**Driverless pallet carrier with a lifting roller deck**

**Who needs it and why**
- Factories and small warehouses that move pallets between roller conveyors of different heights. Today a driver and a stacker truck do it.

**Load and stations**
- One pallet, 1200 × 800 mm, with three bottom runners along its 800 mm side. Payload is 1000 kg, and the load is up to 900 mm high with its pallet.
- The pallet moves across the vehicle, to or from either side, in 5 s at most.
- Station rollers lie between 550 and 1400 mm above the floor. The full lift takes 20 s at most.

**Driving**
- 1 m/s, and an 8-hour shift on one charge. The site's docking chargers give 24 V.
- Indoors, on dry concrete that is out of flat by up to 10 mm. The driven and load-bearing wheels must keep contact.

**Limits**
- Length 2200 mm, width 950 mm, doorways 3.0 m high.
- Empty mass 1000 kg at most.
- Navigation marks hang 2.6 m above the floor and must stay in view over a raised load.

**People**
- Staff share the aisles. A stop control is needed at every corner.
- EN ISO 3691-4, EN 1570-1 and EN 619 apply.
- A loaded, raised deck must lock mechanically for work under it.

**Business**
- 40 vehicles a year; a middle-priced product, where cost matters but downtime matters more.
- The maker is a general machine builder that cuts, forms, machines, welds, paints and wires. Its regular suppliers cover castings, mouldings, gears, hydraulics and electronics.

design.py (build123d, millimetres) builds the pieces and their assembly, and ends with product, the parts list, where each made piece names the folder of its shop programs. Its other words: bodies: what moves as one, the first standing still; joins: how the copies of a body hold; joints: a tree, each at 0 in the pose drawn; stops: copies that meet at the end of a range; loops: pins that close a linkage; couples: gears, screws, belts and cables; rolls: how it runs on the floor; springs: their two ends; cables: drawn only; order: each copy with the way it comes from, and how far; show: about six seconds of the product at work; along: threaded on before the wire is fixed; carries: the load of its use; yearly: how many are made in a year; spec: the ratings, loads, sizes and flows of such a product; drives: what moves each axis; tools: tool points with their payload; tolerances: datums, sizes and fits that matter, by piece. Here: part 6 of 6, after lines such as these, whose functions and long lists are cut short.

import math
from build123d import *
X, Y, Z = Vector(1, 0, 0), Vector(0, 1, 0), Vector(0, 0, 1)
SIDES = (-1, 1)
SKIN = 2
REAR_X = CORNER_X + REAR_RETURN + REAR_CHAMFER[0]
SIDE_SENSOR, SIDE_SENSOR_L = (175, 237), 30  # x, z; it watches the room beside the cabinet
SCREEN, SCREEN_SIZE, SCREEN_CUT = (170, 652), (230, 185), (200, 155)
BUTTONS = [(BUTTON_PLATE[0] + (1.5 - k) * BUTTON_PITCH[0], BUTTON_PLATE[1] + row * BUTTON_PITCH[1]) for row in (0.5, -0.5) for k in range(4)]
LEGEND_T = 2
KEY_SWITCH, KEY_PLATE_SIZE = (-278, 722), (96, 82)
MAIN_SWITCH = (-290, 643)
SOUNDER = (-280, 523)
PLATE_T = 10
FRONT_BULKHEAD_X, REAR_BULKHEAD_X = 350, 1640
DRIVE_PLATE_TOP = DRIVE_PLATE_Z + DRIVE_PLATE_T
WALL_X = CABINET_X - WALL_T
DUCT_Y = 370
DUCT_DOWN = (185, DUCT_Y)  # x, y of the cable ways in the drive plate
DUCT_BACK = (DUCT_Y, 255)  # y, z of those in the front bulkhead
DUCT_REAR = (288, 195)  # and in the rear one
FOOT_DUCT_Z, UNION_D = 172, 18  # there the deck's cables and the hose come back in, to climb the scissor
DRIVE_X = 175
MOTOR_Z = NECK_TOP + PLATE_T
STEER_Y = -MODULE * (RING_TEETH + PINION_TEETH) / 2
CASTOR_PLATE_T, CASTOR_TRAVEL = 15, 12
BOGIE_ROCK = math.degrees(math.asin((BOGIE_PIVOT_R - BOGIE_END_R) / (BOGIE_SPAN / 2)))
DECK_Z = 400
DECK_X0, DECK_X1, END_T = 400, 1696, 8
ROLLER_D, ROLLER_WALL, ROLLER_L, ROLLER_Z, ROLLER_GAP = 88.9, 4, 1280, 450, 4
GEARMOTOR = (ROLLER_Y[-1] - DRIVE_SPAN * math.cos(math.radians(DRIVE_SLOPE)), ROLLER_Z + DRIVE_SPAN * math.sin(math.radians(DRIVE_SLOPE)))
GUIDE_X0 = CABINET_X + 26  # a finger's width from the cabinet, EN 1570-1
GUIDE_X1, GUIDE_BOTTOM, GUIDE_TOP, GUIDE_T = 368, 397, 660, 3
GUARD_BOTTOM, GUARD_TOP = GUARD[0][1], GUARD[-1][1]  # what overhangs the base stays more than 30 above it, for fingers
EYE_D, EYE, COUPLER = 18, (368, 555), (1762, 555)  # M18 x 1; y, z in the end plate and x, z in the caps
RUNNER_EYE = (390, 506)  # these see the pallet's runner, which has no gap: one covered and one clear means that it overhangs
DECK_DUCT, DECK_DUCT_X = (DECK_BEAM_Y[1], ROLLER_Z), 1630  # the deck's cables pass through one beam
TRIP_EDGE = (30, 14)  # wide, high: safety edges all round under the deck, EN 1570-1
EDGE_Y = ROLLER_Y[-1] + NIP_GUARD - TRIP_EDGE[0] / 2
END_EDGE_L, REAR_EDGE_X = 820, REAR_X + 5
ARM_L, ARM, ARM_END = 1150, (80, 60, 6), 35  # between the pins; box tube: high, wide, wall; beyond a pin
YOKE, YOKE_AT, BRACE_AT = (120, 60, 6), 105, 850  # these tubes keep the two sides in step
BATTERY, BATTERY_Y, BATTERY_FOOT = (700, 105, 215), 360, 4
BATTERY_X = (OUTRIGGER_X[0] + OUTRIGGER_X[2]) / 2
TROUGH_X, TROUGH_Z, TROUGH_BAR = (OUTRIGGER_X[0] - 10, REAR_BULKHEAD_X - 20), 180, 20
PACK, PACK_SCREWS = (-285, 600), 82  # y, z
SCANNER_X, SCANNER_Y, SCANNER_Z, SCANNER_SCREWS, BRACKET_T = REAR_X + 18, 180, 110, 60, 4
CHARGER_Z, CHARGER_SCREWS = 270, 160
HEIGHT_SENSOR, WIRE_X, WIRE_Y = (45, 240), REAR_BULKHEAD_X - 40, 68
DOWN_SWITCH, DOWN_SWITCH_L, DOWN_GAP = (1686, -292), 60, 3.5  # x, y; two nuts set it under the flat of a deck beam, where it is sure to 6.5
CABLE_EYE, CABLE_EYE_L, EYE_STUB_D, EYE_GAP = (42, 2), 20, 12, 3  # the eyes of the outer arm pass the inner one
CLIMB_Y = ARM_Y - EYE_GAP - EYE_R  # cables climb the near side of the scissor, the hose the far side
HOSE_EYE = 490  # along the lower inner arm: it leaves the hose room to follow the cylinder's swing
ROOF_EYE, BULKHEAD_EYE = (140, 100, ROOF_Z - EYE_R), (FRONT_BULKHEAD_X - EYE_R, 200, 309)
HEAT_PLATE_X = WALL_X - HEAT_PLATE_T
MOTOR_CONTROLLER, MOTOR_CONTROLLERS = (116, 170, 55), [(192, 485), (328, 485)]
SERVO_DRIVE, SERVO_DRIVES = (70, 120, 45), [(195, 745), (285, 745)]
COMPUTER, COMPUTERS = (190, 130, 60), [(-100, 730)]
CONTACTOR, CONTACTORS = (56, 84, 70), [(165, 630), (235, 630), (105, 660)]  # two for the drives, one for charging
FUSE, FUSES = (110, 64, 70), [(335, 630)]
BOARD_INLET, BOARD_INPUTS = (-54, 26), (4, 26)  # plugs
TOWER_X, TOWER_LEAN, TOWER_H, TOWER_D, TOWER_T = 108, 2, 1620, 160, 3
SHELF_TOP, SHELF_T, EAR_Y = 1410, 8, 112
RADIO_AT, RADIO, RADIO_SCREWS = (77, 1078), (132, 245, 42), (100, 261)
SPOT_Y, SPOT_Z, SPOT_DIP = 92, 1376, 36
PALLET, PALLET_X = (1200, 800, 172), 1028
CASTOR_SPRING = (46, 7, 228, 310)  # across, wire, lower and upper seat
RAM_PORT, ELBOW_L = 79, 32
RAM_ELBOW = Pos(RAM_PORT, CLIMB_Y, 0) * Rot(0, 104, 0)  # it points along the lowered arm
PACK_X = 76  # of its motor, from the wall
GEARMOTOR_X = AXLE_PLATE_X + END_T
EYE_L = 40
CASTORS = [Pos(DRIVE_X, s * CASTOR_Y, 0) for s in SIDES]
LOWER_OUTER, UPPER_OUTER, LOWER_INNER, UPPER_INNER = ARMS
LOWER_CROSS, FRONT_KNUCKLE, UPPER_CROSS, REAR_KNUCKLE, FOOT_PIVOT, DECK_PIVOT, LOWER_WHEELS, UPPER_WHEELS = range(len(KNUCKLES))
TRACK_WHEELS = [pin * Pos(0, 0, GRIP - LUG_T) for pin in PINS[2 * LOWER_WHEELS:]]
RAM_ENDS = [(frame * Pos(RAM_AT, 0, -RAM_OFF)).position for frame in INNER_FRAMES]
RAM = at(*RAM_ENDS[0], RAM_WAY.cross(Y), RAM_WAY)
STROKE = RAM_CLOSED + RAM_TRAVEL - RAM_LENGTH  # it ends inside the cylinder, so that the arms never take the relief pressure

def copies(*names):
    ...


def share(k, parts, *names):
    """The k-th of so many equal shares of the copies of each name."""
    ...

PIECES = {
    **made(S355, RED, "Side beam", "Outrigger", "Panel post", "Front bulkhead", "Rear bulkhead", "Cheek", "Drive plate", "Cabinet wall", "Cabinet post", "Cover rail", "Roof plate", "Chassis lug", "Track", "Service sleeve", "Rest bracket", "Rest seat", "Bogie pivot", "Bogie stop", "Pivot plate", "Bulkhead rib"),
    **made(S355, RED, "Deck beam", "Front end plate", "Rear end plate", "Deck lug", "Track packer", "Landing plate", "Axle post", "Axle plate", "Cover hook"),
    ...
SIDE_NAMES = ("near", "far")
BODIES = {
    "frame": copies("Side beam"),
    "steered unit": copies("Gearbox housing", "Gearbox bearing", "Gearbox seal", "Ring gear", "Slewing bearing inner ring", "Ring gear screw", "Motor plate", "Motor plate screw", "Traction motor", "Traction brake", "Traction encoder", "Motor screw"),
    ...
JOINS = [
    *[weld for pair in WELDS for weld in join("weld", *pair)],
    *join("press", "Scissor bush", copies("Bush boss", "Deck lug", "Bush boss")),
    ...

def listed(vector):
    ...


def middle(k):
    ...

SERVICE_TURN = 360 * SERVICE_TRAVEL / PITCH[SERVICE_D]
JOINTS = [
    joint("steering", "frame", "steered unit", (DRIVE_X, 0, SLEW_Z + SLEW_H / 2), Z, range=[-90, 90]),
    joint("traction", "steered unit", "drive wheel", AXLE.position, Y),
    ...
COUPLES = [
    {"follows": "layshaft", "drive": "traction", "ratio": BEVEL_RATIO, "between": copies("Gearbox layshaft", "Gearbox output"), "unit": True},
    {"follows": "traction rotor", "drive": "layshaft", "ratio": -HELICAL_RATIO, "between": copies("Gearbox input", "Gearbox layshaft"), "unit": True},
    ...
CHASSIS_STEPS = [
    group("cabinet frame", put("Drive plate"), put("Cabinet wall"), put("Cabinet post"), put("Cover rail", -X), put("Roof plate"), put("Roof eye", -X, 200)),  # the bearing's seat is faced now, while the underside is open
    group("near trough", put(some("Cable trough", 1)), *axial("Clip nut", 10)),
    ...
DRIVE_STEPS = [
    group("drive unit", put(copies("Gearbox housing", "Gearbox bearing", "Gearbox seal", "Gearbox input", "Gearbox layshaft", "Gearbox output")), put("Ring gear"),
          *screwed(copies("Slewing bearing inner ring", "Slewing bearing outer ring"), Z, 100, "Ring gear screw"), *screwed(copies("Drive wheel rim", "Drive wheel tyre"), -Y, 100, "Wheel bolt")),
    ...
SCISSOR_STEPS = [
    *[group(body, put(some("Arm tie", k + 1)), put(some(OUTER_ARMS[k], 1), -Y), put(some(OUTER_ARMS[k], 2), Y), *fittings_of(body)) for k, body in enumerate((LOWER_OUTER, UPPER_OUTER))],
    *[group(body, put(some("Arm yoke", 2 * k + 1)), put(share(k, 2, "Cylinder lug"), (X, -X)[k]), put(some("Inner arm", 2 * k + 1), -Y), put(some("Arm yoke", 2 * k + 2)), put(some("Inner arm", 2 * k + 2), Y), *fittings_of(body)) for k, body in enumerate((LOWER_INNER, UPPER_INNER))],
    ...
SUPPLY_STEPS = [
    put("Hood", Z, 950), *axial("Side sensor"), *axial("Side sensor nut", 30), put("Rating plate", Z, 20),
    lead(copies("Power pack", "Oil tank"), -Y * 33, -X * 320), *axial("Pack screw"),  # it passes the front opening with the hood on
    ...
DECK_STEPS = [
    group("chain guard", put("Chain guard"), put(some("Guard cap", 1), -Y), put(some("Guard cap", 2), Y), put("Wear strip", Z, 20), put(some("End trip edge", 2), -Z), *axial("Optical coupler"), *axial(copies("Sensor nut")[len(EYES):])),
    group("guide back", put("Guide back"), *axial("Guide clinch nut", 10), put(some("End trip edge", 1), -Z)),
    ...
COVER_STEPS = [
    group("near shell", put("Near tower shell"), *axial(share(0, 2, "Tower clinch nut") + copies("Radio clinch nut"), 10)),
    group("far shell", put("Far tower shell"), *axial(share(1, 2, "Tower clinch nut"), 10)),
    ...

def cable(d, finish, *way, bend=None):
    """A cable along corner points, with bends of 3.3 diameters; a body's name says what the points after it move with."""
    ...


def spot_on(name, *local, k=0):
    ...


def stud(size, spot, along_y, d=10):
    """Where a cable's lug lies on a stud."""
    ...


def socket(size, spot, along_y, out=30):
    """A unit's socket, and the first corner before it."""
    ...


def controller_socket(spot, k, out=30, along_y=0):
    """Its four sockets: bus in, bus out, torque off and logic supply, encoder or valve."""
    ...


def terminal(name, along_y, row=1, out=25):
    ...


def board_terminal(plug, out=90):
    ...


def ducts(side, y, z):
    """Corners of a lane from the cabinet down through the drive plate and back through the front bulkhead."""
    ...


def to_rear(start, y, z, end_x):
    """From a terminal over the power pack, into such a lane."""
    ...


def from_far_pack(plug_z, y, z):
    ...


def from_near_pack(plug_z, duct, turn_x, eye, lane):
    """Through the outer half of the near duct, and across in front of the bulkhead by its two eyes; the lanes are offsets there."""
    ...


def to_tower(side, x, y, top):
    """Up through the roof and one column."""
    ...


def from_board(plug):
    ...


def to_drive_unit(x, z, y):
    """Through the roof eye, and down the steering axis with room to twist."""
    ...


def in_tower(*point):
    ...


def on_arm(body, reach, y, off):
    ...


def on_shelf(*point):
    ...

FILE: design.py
def up_the_scissor(y, z):
    """Back in through the rear bulkhead, and through the eyes of the lower outer and upper inner arms to the deck's underside."""
    lower = [(YOKE_AT + 65, -44), (270, 0), (ARM_L - 60, 0), (ARM_L + 40, 47)]
    upper = [(ARM_L + 40, -47), (1050, 0), (BRACE_AT + 130, 0), (BRACE_AT + 70, -44), (BRACE_AT - 70, -44), (BRACE_AT - 130, 0), (290, 0), (YOKE_AT + 70, 44), (YOKE_AT - 65, 44)]
    return [(DUCT_TURN_X, y - CLIMB_Y, FOOT_DUCT_Z + z), (1600, y - CLIMB_Y, FOOT_DUCT_Z + z), LOWER_OUTER, *[on_arm(LOWER_OUTER, reach, y - CLIMB_Y, off - z) for reach, off in lower],
            UPPER_INNER, *[on_arm(UPPER_INNER, reach, y - CLIMB_Y - EYE_GAP, off + z) for reach, off in upper], "deck", (DECK_DUCT_X + z, DECK_DUCT[0] + y, 305 - z)]


def into_guard(y, z, x):
    """On through a deck beam and the axle plate."""
    return [*up_the_scissor(y, z), (DECK_DUCT_X + z, DECK_DUCT[0] + y, ROLLER_Z - z), (x, DECK_DUCT[0] + y, ROLLER_Z - z)]


def from_cover(start, end, k):
    """From a device on the front cover to a terminal, by a hanging loop that lets the cover be set down beside the vehicle."""
    x, y, low, high = 54 + 5 * (k % 2), 8 + 5 * (k // 2), 420 + 5 * (k // 2), 786 - 5 * (k // 2)
    start = [Vector(point) for point in start]
    return [*start, *[(x, start[0].Y, start[0].Z)] * (len(start) == 1), (x, start[-1].Y, low), (x, y, low), (x, y, high), (186, end.Y, high), (186, end.Y, end.Z), end]


PLUS, MINUS, SHEATH, SIGNAL = "#b41414 rubber", "black rubber", "#e06a14 rubber", "grey rubber"
TRACTION_UNIT, PUMP_UNIT = MOTOR_CONTROLLERS
STUD_PITCH = (MOTOR_CONTROLLER[0] - 26) / 4
FUSE_IN, FUSE_OUT = (stud(FUSE, FUSES[0], s * 42) for s in (1, -1))
CONTACTOR_STUDS = [stud(CONTACTOR, spot, s * 15) for spot in CONTACTORS for s in SIDES]
(*TRACTION_PHASES, TRACTION_PLUS, TRACTION_MINUS), (*PUMP_PHASES, PUMP_PLUS, PUMP_MINUS) = ([stud(MOTOR_CONTROLLER, spot, k * STUD_PITCH) for k in range(-2, 3)] for spot in MOTOR_CONTROLLERS)
ISOLATOR_OUT, ISOLATOR_IN = (spot_on("Battery isolator", 0, s * 18, 84) for s in SIDES)
PLUG_X, LANE_SHIFT, DUCT_TURN_X, HOSE_BEND = BATTERY_X - BATTERY[0] / 2 - 36, 8, 1686, 130  # EN 853, DN 10
PHASE_X = WALL_X - PACK_X - 91
TROUGH_MOUTH, SENSOR_LANE_X = TROUGH_X[0] - 20, DUCT_DOWN[0] - 20
SENSOR_BOX = Vector(1868, DECK_DUCT[0] - 4.5, 505)
EDGE_Z, END_EDGE_Z = DECK_Z - TRIP_EDGE[1] / 2, GUARD_BOTTOM - TRIP_EDGE[1] / 2
CABLES = [
    # Battery rail
    *[cable(10, PLUS, *way[:-1], (*way[-1][:2], 492), ISOLATOR_IN + Z * 57, ISOLATOR_IN) for way in (from_far_pack(268, -1, 13), from_near_pack(268, (-17, 6), 312, (6, 6), (-15, 9)))],
    *[cable(10, MINUS, *way, PUMP_MINUS) for way in (from_far_pack(244, -1, -11), from_near_pack(244, (-17, -6), 298, (6, -6), (-16, -4)))],
    cable(10, PLUS, ISOLATOR_OUT, ISOLATOR_OUT + Z * 50, (140, 377, 575), FUSE_IN),
    cable(10, PLUS, FUSE_OUT, CONTACTOR_STUDS[3]),
    cable(10, PLUS, CONTACTOR_STUDS[2], CONTACTOR_STUDS[1]),
    cable(10, PLUS, CONTACTOR_STUDS[0], (185, 170, 560), TRACTION_PLUS),
    cable(10, PLUS, TRACTION_PLUS, (201, 282, 445), PUMP_PLUS),
    cable(10, MINUS, PUMP_MINUS, (203, 305, 525), TRACTION_MINUS),
    *[cable(10, colour, (REAR_X, y, CHARGER_Z), (1690, y, CHARGER_Z), *[(x, DUCT_REAR[0] - z, TROUGH_Z + SKIN + 5) for x in (1690, TROUGH_MOUTH)], (385, DUCT_Y + 15, DUCT_BACK[1] + z), *reversed(ducts(1, 15, z)), *end)
      for colour, y, z, end in ((PLUS, 35, 6, [(160, 392, 540), (150, 340, 672), (150, 90, 672), CONTACTOR_STUDS[4]]), (MINUS, -35, -6, [PUMP_MINUS]))],
    cable(10, PLUS, CONTACTOR_STUDS[5], (168, 155, 655), (168, 260, 655), FUSE_OUT),
    cable(10, PLUS, spot_on("Service socket", 12, -15, 74), spot_on("Service socket", 12, -15, 250), CONTACTOR_STUDS[5]),
    cable(10, MINUS, spot_on("Service socket", 12, 15, 74), spot_on("Service socket", 12, 15, 120), TRACTION_MINUS),
    cable(5, PLUS, FUSE_OUT, (158, 250, 700), *reversed(terminal("Precharge module", 4, -1, 53))),
    cable(5, PLUS, *terminal("Precharge module", -4, -1, 45), (166, 160, 690), CONTACTOR_STUDS[0]),
    *[cable(5, SIGNAL, *way, (165, 340 + 6 * k, 560), (165, 320 + 6 * k, 790 + 6 * k), (165, 70, 790 + 6 * k), *reversed(terminal("Input module", 28 - 6 * k, -1, 46)))
      for k, way in enumerate((from_near_pack(256, (-13, 17), 326, (-5, 0), (-10, -15)), from_far_pack(256, -2, 1)))],
    # Servo rail
    cable(8, PLUS, CONTACTOR_STUDS[0], (172, 180, 690), *reversed(terminal("Servo fuses", 0, 1, 39))),
    *[cable(6, PLUS, *terminal("Servo fuses", s * 7, -1, 22), *reversed(socket(SERVO_DRIVE, spot, 17, 29))) for s, spot in zip(SIDES, SERVO_DRIVES)],
    *[cable(6, MINUS, TRACTION_MINUS, (165, spot[0] + 23, 560), *reversed(socket(SERVO_DRIVE, spot, 23, 55))) for spot in SERVO_DRIVES],
    # Motors
    *[cable(10, SHEATH, start, (ROOF_EYE[0] + x, start.Y, 560), *to_drive_unit(x, z, y), (DRIVE_X - 66, y, 680), (DRIVE_X - 70, y, MOTOR_Z + 178))
      for start, (x, z, y) in zip(TRACTION_PHASES, ((-1, -10, 20), (-10, -3, 0), (-4, 8, -20)))],
    cable(6, SIGNAL, *terminal("Motion monitor", -10, 1, 30), (180, 212, 866), *to_drive_unit(10, 4, 0), (DRIVE_X, 0, 700), (DRIVE_X, 0, MOTOR_Z + 272)),
    cable(6, SIGNAL, *terminal("Motion monitor", 10, -1, 40), (171, 110, 760), (150, 130, 560), *reversed(controller_socket(TRACTION_UNIT, 3, 58))),
    cable(5, MINUS, *board_terminal("BRAKE", 75), (170, 160, 820), *to_drive_unit(9, -5, 16), (DRIVE_X - 40, 22, 690), (DRIVE_X - 40, 22, MOTOR_Z + 248)),
    *[cable(10, SHEATH, start, (120, start.Y, 560), (PHASE_X, 262 + 12 * k, 856 + 12 * k), (PHASE_X, PACK[0] + 18 - 18 * k, 856 + 12 * k), (PHASE_X, PACK[0] + 18 - 18 * k, PACK[1] + 200)) for k, start in enumerate(PUMP_PHASES)],
    cable(9, SHEATH, *socket(SERVO_DRIVE, SERVO_DRIVES[0], -23, 60), (75, 120, 700), (75, STEER_Y, 680), (75, STEER_Y, DRIVE_PLATE_TOP + 175), (DRIVE_X - 43, STEER_Y, DRIVE_PLATE_TOP + 175)),
    cable(6, SIGNAL, *terminal("Motion monitor", -10, -1, 36), (DRIVE_X, STEER_Y, 680), (DRIVE_X, STEER_Y, DRIVE_PLATE_TOP + 223)),
    cable(6, SIGNAL, *terminal("Motion monitor", 0, -1, 36), (175, 150, 850), *reversed(socket(SERVO_DRIVE, SERVO_DRIVES[0], -15, 30))),
    cable(10, SHEATH, *socket(SERVO_DRIVE, SERVO_DRIVES[1], -20, 41), (177, 250, 910), *to_rear(Vector(0, -200, 910), -9, -8, DUCT_TURN_X)[1:], *into_guard(5, 0, GEARMOTOR_X + 40),
          (GEARMOTOR_X + 40, DECK_DUCT[0] + 5, GEARMOTOR[1]), (GEARMOTOR_X + 40, GEARMOTOR[0] - 275, GEARMOTOR[1])),
    # Oil: the pump's hose ends at the union in the rear bulkhead; a second one runs on along the arms, and bends at their pivots
    cable(17, MINUS, *(spot_on("Bulkhead union", 0, 0, -PLATE_T - out) for out in (20, 65)), LOWER_OUTER, *[on_arm(LOWER_OUTER, reach, CLIMB_Y, off) for reach, off in ((YOKE_AT + 65, -44), (275, 0), (ARM_L / 2 - 95, 0))],
          LOWER_INNER, *[on_arm(LOWER_INNER, reach, CLIMB_Y + EYE_GAP, 0) for reach in (HOSE_EYE + CABLE_EYE_L / 2, HOSE_EYE - CABLE_EYE_L / 2)], "barrel", *[(RAM * RAM_ELBOW * Pos(0, 0, ELBOW_L + out)).position for out in (30, 0)], bend=HOSE_BEND),
    cable(5, MINUS, *board_terminal("VALVE", 68), (195, -200, 670), (120, -180, 670), (116, PACK[0] + 25, 670), (116, PACK[0] + 25, PACK[1] + 33)),
    cable(5, MINUS, *controller_socket(PUMP_UNIT, 3, 20), (130, 330, 560), (123, 250, 846), (123, -180, 846), (123, -180, PACK[1] - 17), (123, PACK[0] + 41, PACK[1] - 17)),
    # Logic rail and buses
    cable(6, PLUS, FUSE_OUT, (140, 260, 690), (130, 160, 760), (66, 60, 760), (66, 60, 410), (56, -150, 410), (52, -255, 420), (48, -255, MAIN_SWITCH[1] - 4), (44, MAIN_SWITCH[0] + 8, MAIN_SWITCH[1] - 4)),
    cable(6, PLUS, *from_cover([(44, MAIN_SWITCH[0] + 8, MAIN_SWITCH[1] + 4), (52, -250, MAIN_SWITCH[1] + 4)], terminal("Converter", 0, -1)[0], 12)),
    cable(6, MINUS, TRACTION_MINUS, (160, 170, 560), *reversed(terminal("Converter", 12, -1, 51))),
    *[cable(5, MINUS, *terminal("Converter", 12 - 8 * k, 1, 20 + 6 * k), *reversed(terminal(name, 15, 1, 20 + 6 * k))) for k, name in enumerate(("Ethernet switch", "Input module", "Safety controller"))],
    cable(5, MINUS, *terminal("Converter", -18, -1, 38), *reversed(socket(COMPUTER, COMPUTERS[0], 0, 30))),
    cable(5, MINUS, *terminal("Converter", -9, -1, 20), *reversed(board_terminal(BOARD_INLET, 70))),
    cable(6, SIGNAL, *terminal("Input module", 14, -1, 22), *reversed(board_terminal(BOARD_INPUTS, 72))),
    cable(4, SIGNAL, *terminal("Input module", 25, 1, 16), *reversed(terminal("Precharge module", 0, 1, 16))),
    cable(6, SIGNAL, *terminal("Ethernet switch", 0, -1, 30), *reversed(socket(COMPUTER, COMPUTERS[0], 69, 22))),
    cable(5, MINUS, *terminal("Safety controller", -35, -1, 30), *reversed(socket(COMPUTER, COMPUTERS[0], -34.5, 22))),
    cable(6, SIGNAL, *socket(COMPUTER, COMPUTERS[0], 34.5, 22), (170, 100, 690), (160, 120, 560), *reversed(controller_socket(TRACTION_UNIT, 0, 45))),
    cable(6, SIGNAL, *controller_socket(TRACTION_UNIT, 1, 22), *reversed(controller_socket(PUMP_UNIT, 0, 22))),
    cable(6, SIGNAL, *controller_socket(PUMP_UNIT, 1, 50), *reversed(socket(SERVO_DRIVE, SERVO_DRIVES[1], 5, 60))),
    cable(6, SIGNAL, *socket(SERVO_DRIVE, SERVO_DRIVES[1], -5, 22), *reversed(socket(SERVO_DRIVE, SERVO_DRIVES[0], 5, 22))),
    cable(6, SIGNAL, *socket(SERVO_DRIVE, SERVO_DRIVES[0], -5, 36), *reversed(terminal("Input module", 4, 1, 30))),
    # Stop circuit: motion monitor, safety relay, the board's loop, torque off for all four drives, and the contactors' coils
    *[cable(4, SIGNAL, *terminal("Safety controller", 36 - 8 * k, 1, 15 + 5 * k), *reversed(terminal(name, 0, 1, 15 + 5 * k))) for k, name in enumerate(("Motion monitor", "Safety relay"))],
    cable(5, MINUS, *terminal("Safety relay", 0, -1, 20), *reversed(board_terminal("STOP", 70))),
    cable(4, SIGNAL, *terminal("Safety controller", 18, -1, 48), (163, 105, 745), (142, 120, 560), *reversed(controller_socket(TRACTION_UNIT, 2, 66, -4))),
    cable(4, SIGNAL, *controller_socket(TRACTION_UNIT, 2, 32, 4), *reversed(controller_socket(PUMP_UNIT, 2, 32, -4))),
    cable(4, SIGNAL, *controller_socket(PUMP_UNIT, 2, 60, 4), *reversed(socket(SERVO_DRIVE, SERVO_DRIVES[1], 0, 70))),
    cable(4, SIGNAL, *socket(SERVO_DRIVE, SERVO_DRIVES[1], 0, 42), *reversed(socket(SERVO_DRIVE, SERVO_DRIVES[0], 0, 42))),
    *[cable(4, SIGNAL, *terminal(name, along_y, -1, 15), (195, spot[0] - 12, 790), (195, spot[0] - 12, spot[1] + 50), (235, spot[0] - 12, spot[1] + 45), (235, spot[0] - 12, spot[1] + 27))
      for (name, along_y), spot in zip((("Safety controller", 35), ("Safety controller", 30), ("Input module", -27)), CONTACTORS)],
    *[cable(4, SIGNAL, *(spot_on("Limit switch", 16, -s * y, z, k=k) for y, z in ((8, 2.5), (55, 2.5), (55, 240))), (150, s * 110, 590), (150, s * 70, 860), *reversed(terminal("Safety controller", 5 * s + 5, 1, 45))) for k, s in enumerate(SIDES)],
    # Front cover
    *[cable(4, SIGNAL, *from_cover([(42 - LEGEND_T, *spot)], terminal("Input module", 20 - 6 * k, -1)[0], 2 * (k % 4) + k // 4)) for k, spot in enumerate(BUTTONS)],
    cable(4, SIGNAL, *from_cover([(42 - LEGEND_T, *KEY_SWITCH)], terminal("Safety controller", -20, -1)[0], 8)),
    cable(4, SIGNAL, (36, *SOUNDER), (52, *SOUNDER), (52, SOUNDER[0], 405), (62, 70, 405), (62, 70, 720), *reversed(board_terminal("SOUNDER"))),
    cable(6, SIGNAL, *from_cover([(42, SCREEN[0] - 40, SCREEN[1]), (64, SCREEN[0] - 40, SCREEN[1])], terminal("Ethernet switch", 14, -1)[0], 13)),

    *[cable(4, SIGNAL, *from_cover([spot_on("Emergency stop", 0, 0, -42, k=k), spot_on("Emergency stop", 0, 0, -60, k=k), (62, s * 290, 810), (58, s * 285, 770)], terminal("Safety controller", s * 8, -1)[0], 9 + k)) for k, s in enumerate(SIDES)],
    # Side sensors
    *[cable(4, SIGNAL, *(spot_on("Side sensor", 0, 0, -SIDE_SENSOR_L - out, k=k) for out in (0, 10)), (SENSOR_LANE_X, s * DUCT_Y, SIDE_SENSOR[1] + 14), (SENSOR_LANE_X, s * DUCT_Y, 830), (SENSOR_LANE_X, s * 328, 883),
            *reversed(terminal("Safety controller", 19 + 3 * s, 1, HEAT_PLATE_X - 62 - SENSOR_LANE_X))) for k, s in enumerate(SIDES)],
    # Rear end
    *[cable(5, SIGNAL, *to_rear(terminal("Safety controller", 6 * k - 38)[0], *lane, x), (x, s * 296, 275), spot_on("Emergency stop", 0, -45, -34, k=k + 2), spot_on("Emergency stop", 0, -6.5, -34, k=k + 2))
      for k, (s, lane, x) in enumerate(zip(SIDES, ((-5, -1), (6, -5)), (1700, 1670)))],
    *[cable(5, SIGNAL, *to_rear(terminal("Safety controller", 6 * k - 26)[0], *lane, 1668), (1668, s * SCANNER_Y, 215), (1674, s * SCANNER_Y, SCANNER_Z + 22), (SCANNER_X - 51, s * SCANNER_Y, SCANNER_Z + 22))
      for k, (s, lane) in enumerate(zip(SIDES, ((7, -10.5), (12, -10.5))))],
    cable(5, SIGNAL, *to_rear(terminal("Safety controller", -14)[0], -12, -0.5, DOWN_SWITCH[0]), (DOWN_SWITCH[0], -DUCT_REAR[0] - 12, 290), *(spot_on("Down switch", 0, 0, -DOWN_SWITCH_L - out) for out in (20, 0))),
    cable(5, SIGNAL, *socket(COMPUTER, COMPUTERS[0], -69, 22), *to_rear(Vector(0, -169, 862), 11.5, -5, 1635)[1:], (1635, -250, 204), (1635, -30, 204), (1550, 0, 210), (1550, HEIGHT_SENSOR[0], HEIGHT_SENSOR[1] - 22), spot_on("Height encoder", 0, -22, 66)),
    cable(0.8, "steel", spot_on("Height encoder", HEIGHT_SENSOR[0] - WIRE_Y, 33, REAR_BULKHEAD_X - WIRE_X), "deck", spot_on("Wire anchor", 0, 0, 12)),
    # Trip edges: one loop round the deck, with its end resistor in the last
    cable(5, SIGNAL, *to_rear(terminal("Safety controller", -8)[0], 0.5, -3.5, DUCT_TURN_X), *up_the_scissor(-4.5, -4), (DECK_DUCT_X + 20, -100, 380), (DECK_X1 + 18, -300, EDGE_Z), (DECK_X1 + 18, -EDGE_Y, EDGE_Z), (DECK_X1, -EDGE_Y, EDGE_Z)),
    *[cable(5, SIGNAL, "deck", (DECK_X0, s * EDGE_Y, EDGE_Z), (GUIDE_X1, s * EDGE_Y, EDGE_Z), (GUIDE_X0 + SKIN + TRIP_EDGE[0], s * EDGE_Y, END_EDGE_Z)) for s in SIDES],
    cable(5, SIGNAL, "deck", (DECK_X1, EDGE_Y, EDGE_Z), (REAR_EDGE_X - TRIP_EDGE[0] / 2, EDGE_Y, END_EDGE_Z)),
    # Deck sensors: one cable, which parts in the chain guard
    cable(7, SIGNAL, *to_rear(terminal("Input module", -15)[0], 0.5, -9.5, DUCT_TURN_X), *into_guard(-4.5, 3.5, SENSOR_BOX.X), SENSOR_BOX),
    *[cable(4, SIGNAL, "deck", SENSOR_BOX, (SENSOR_BOX.X, s * EYE[0], 515), (1800, s * EYE[0], EYE[1]), spot_on("Photo eye", 0, 0, -EYE_L, k=k)) for k, s in enumerate(SIDES)],
    *[cable(4, SIGNAL, "deck", SENSOR_BOX, (SENSOR_BOX.X, s * RUNNER_EYE[0], RUNNER_EYE[1] - 10), (1800, s * RUNNER_EYE[0], RUNNER_EYE[1]), spot_on("Photo eye", 0, 0, -EYE_L, k=k + 2)) for k, s in enumerate(SIDES)],
    *[cable(4, SIGNAL, "deck", SENSOR_BOX, (SENSOR_BOX.X, s * 374, 505), (1790, s * 374, COUPLER[1]), spot_on("Optical coupler", 0, 0, -46, k=k), spot_on("Optical coupler", 0, 0, -30, k=k)) for k, s in enumerate(SIDES)],
    # Tower
    cable(7, SIGNAL, *terminal("Ethernet switch", -14), *to_tower(-1, -10, 0, RADIO_AT[1] - 60), spot_on("Radio", 0, 0, -38), spot_on("Radio", 0, 0, -14)),
    cable(7, SIGNAL, *terminal("Ethernet switch", 0), *to_tower(1, 12, -8, SHELF_TOP + 78), on_shelf(168, 70, 77), on_shelf(168, 15, 77), spot_on("Navigation scanner", 72, 15, 35)),
    cable(6, SIGNAL, *terminal("Safety controller", -2, 1, 36), *to_tower(-1, 10, -6, SPOT_Z - 60), in_tower(TOWER_D / 2, -138, SPOT_Z), in_tower(TOWER_D / 2, -80, SPOT_Z), spot_on("Safety camera", 15, -40, -35)),
    *[cable(4, MINUS, *from_board(plug), *to_tower(s, 0, 12, SHELF_TOP + 20), spot_on("Side lamp", 0, 0, -40, k=k), spot_on("Side lamp", 0, 0, -18, k=k)) for k, (s, plug) in enumerate(zip(SIDES, ("NEAR", "FAR")))],
    cable(4, MINUS, *from_board("SPOTS"), *to_tower(1, -10, 0, SPOT_Z - 60), in_tower(TOWER_D / 2, 135, SPOT_Z), in_tower(TOWER_D / 2, SPOT_Y, SPOT_Z), spot_on("Spot lamp", 0, 0, -18, k=1)),
    cable(4, MINUS, *(spot_on("Spot lamp", 4 * s, 0, z, k=k) for k, s, z in ((1, -1, -18), (1, -1, -40), (0, 1, -40), (0, 1, -18)))),
]

product = {
    "name": "Autonomous pallet stacker: driverless vehicle with lifting roller deck",
    "yearly": 40,
    "pieces": PIECES,
    "bodies": BODIES,
    "joins": JOINS,
    "joints": JOINTS,
    "loops": [
        {"between": [LOWER_INNER, UPPER_OUTER], "at": listed(middle(REAR_KNUCKLE)), "axis": listed(Y)},
        {"between": ["rod", UPPER_INNER], "at": listed(RAM_ENDS[1]), "axis": listed(Y)},
        {"between": ["frame", "track wheel 1"], "at": listed(TRACK_WHEELS[0].position), "axis": listed(Y), "type": "slot", "along": listed(X)},
        {"between": ["deck", "track wheel 3"], "at": listed(TRACK_WHEELS[2].position), "axis": listed(Y), "type": "slot", "along": listed(X)},
    ],
    "couples": COUPLES,
    "stops": [
        {"joint": "lift", "at": 0, "between": ["Deck beam-1", "Rest pad-1"]},
        {"joint": "lift", "at": round(STROKE, 2), "between": ["Cylinder rod-1", "Cylinder barrel-1"]},
        *[{"joint": f"{side} plunger", "at": end, "between": share(k, 2, "Castor plunger", "Castor mount")} for k, side in enumerate(SIDE_NAMES) for end in (0, CASTOR_TRAVEL)],
        *[{"joint": f"{side} service pin", "at": SERVICE_TURN, "between": share(k, 2, "Service pin", "Service sleeve")} for k, side in enumerate(SIDE_NAMES)],
        *[{"joint": f"{side} bogie", "at": s * BOGIE_ROCK, "between": [f"Bogie cheek-{2 * k + 1}", f"Bogie stop-{2 * k + 1 + (s < 0)}"]} for k, side in enumerate(SIDE_NAMES) for s in SIDES],
    ],
    "springs": [{"copy": f"Castor spring-{k + 1}", "from": ["frame", listed(place.position + Z * CASTOR_SPRING[3])], "to": [f"{side} plunger", listed(place.position + Z * CASTOR_SPRING[2])]}
                for k, (place, side) in enumerate(zip(CASTORS, SIDE_NAMES))],
    "tolerances": {"together": [["Tower foot", "Roof plate"]]},
    "drives": [
        {"joint": "traction", "by": copies("Traction motor", "Traction rotor"), "rated": 130, "peak": 260, "speed": 600, "brake": True},
        {"joint": "steering", "by": copies("Steering motor", "Steering rotor"), "rated": 120, "peak": 200, "speed": 45},  # as the servo drive limits them
        {"joint": "lift", "by": copies("Cylinder barrel", "Cylinder rod"), "rated": 70000, "peak": 70000, "speed": 33},  # 140 bar and 10 l/min on the 80 piston
        {"joint": "conveyor", "by": copies("Conveyor gearmotor", "Conveyor gearmotor shaft"), "rated": 25, "peak": 50, "speed": 300, "brake": True},
    ],
    "tools": [{"on": "Roller tube-3", "at": [PALLET_X, 0, ROLLER_Z], "payload_kg": 1000}],  # on the axis of the turning roller; the load's centre is some 580 higher
    "carries": [{"on": copies("Roller tube"), "newtons": 9810}],
    "rolls": {
        "along": listed(X),
        "wheels": [["traction", "Drive wheel tyre-1"], *[[f"{side} castor wheel", f"Castor wheel-{k + 1}"] for k, side in enumerate(SIDE_NAMES)], *[[f"load wheel {k}", f"Load wheel tread-{k}"] for k in range(1, 5)]],
        "driven_by": "traction",
    },
    "cables": CABLES,
    "order": CHASSIS_STEPS + DRIVE_STEPS + SCISSOR_STEPS + SUPPLY_STEPS + DECK_STEPS + COVER_STEPS,
    "show": [
        {"move": {"traction": -360}, "seconds": 1.2},
        {"move": {"steering": 90}, "seconds": 0.6},
        {"move": {"steering": 0, "lift": round(STROKE, 2)}, "seconds": 1.8},
        {"move": {"conveyor": 240, "pallet": -round(math.radians(240) * ROLLER_D / 2)}, "seconds": 0.8},
        {"move": {"conveyor": 0, "pallet": 0}, "seconds": 0.8},
        {"move": {"lift": 0}, "seconds": 1.2},
    ],
    "spec": {
        "grams": 900000,
        "loads": [{"in": "Cylinder barrel-1", "bar": 140}, {"joint": "steering", "newton_metres": 200}, {"joint": "conveyor", "newton_metres": 50}],
        "volts": 24,
        "watts": 550,  # estimated mean of a shift, with empty runs and waiting
        "run_hours": 8,
    },
}
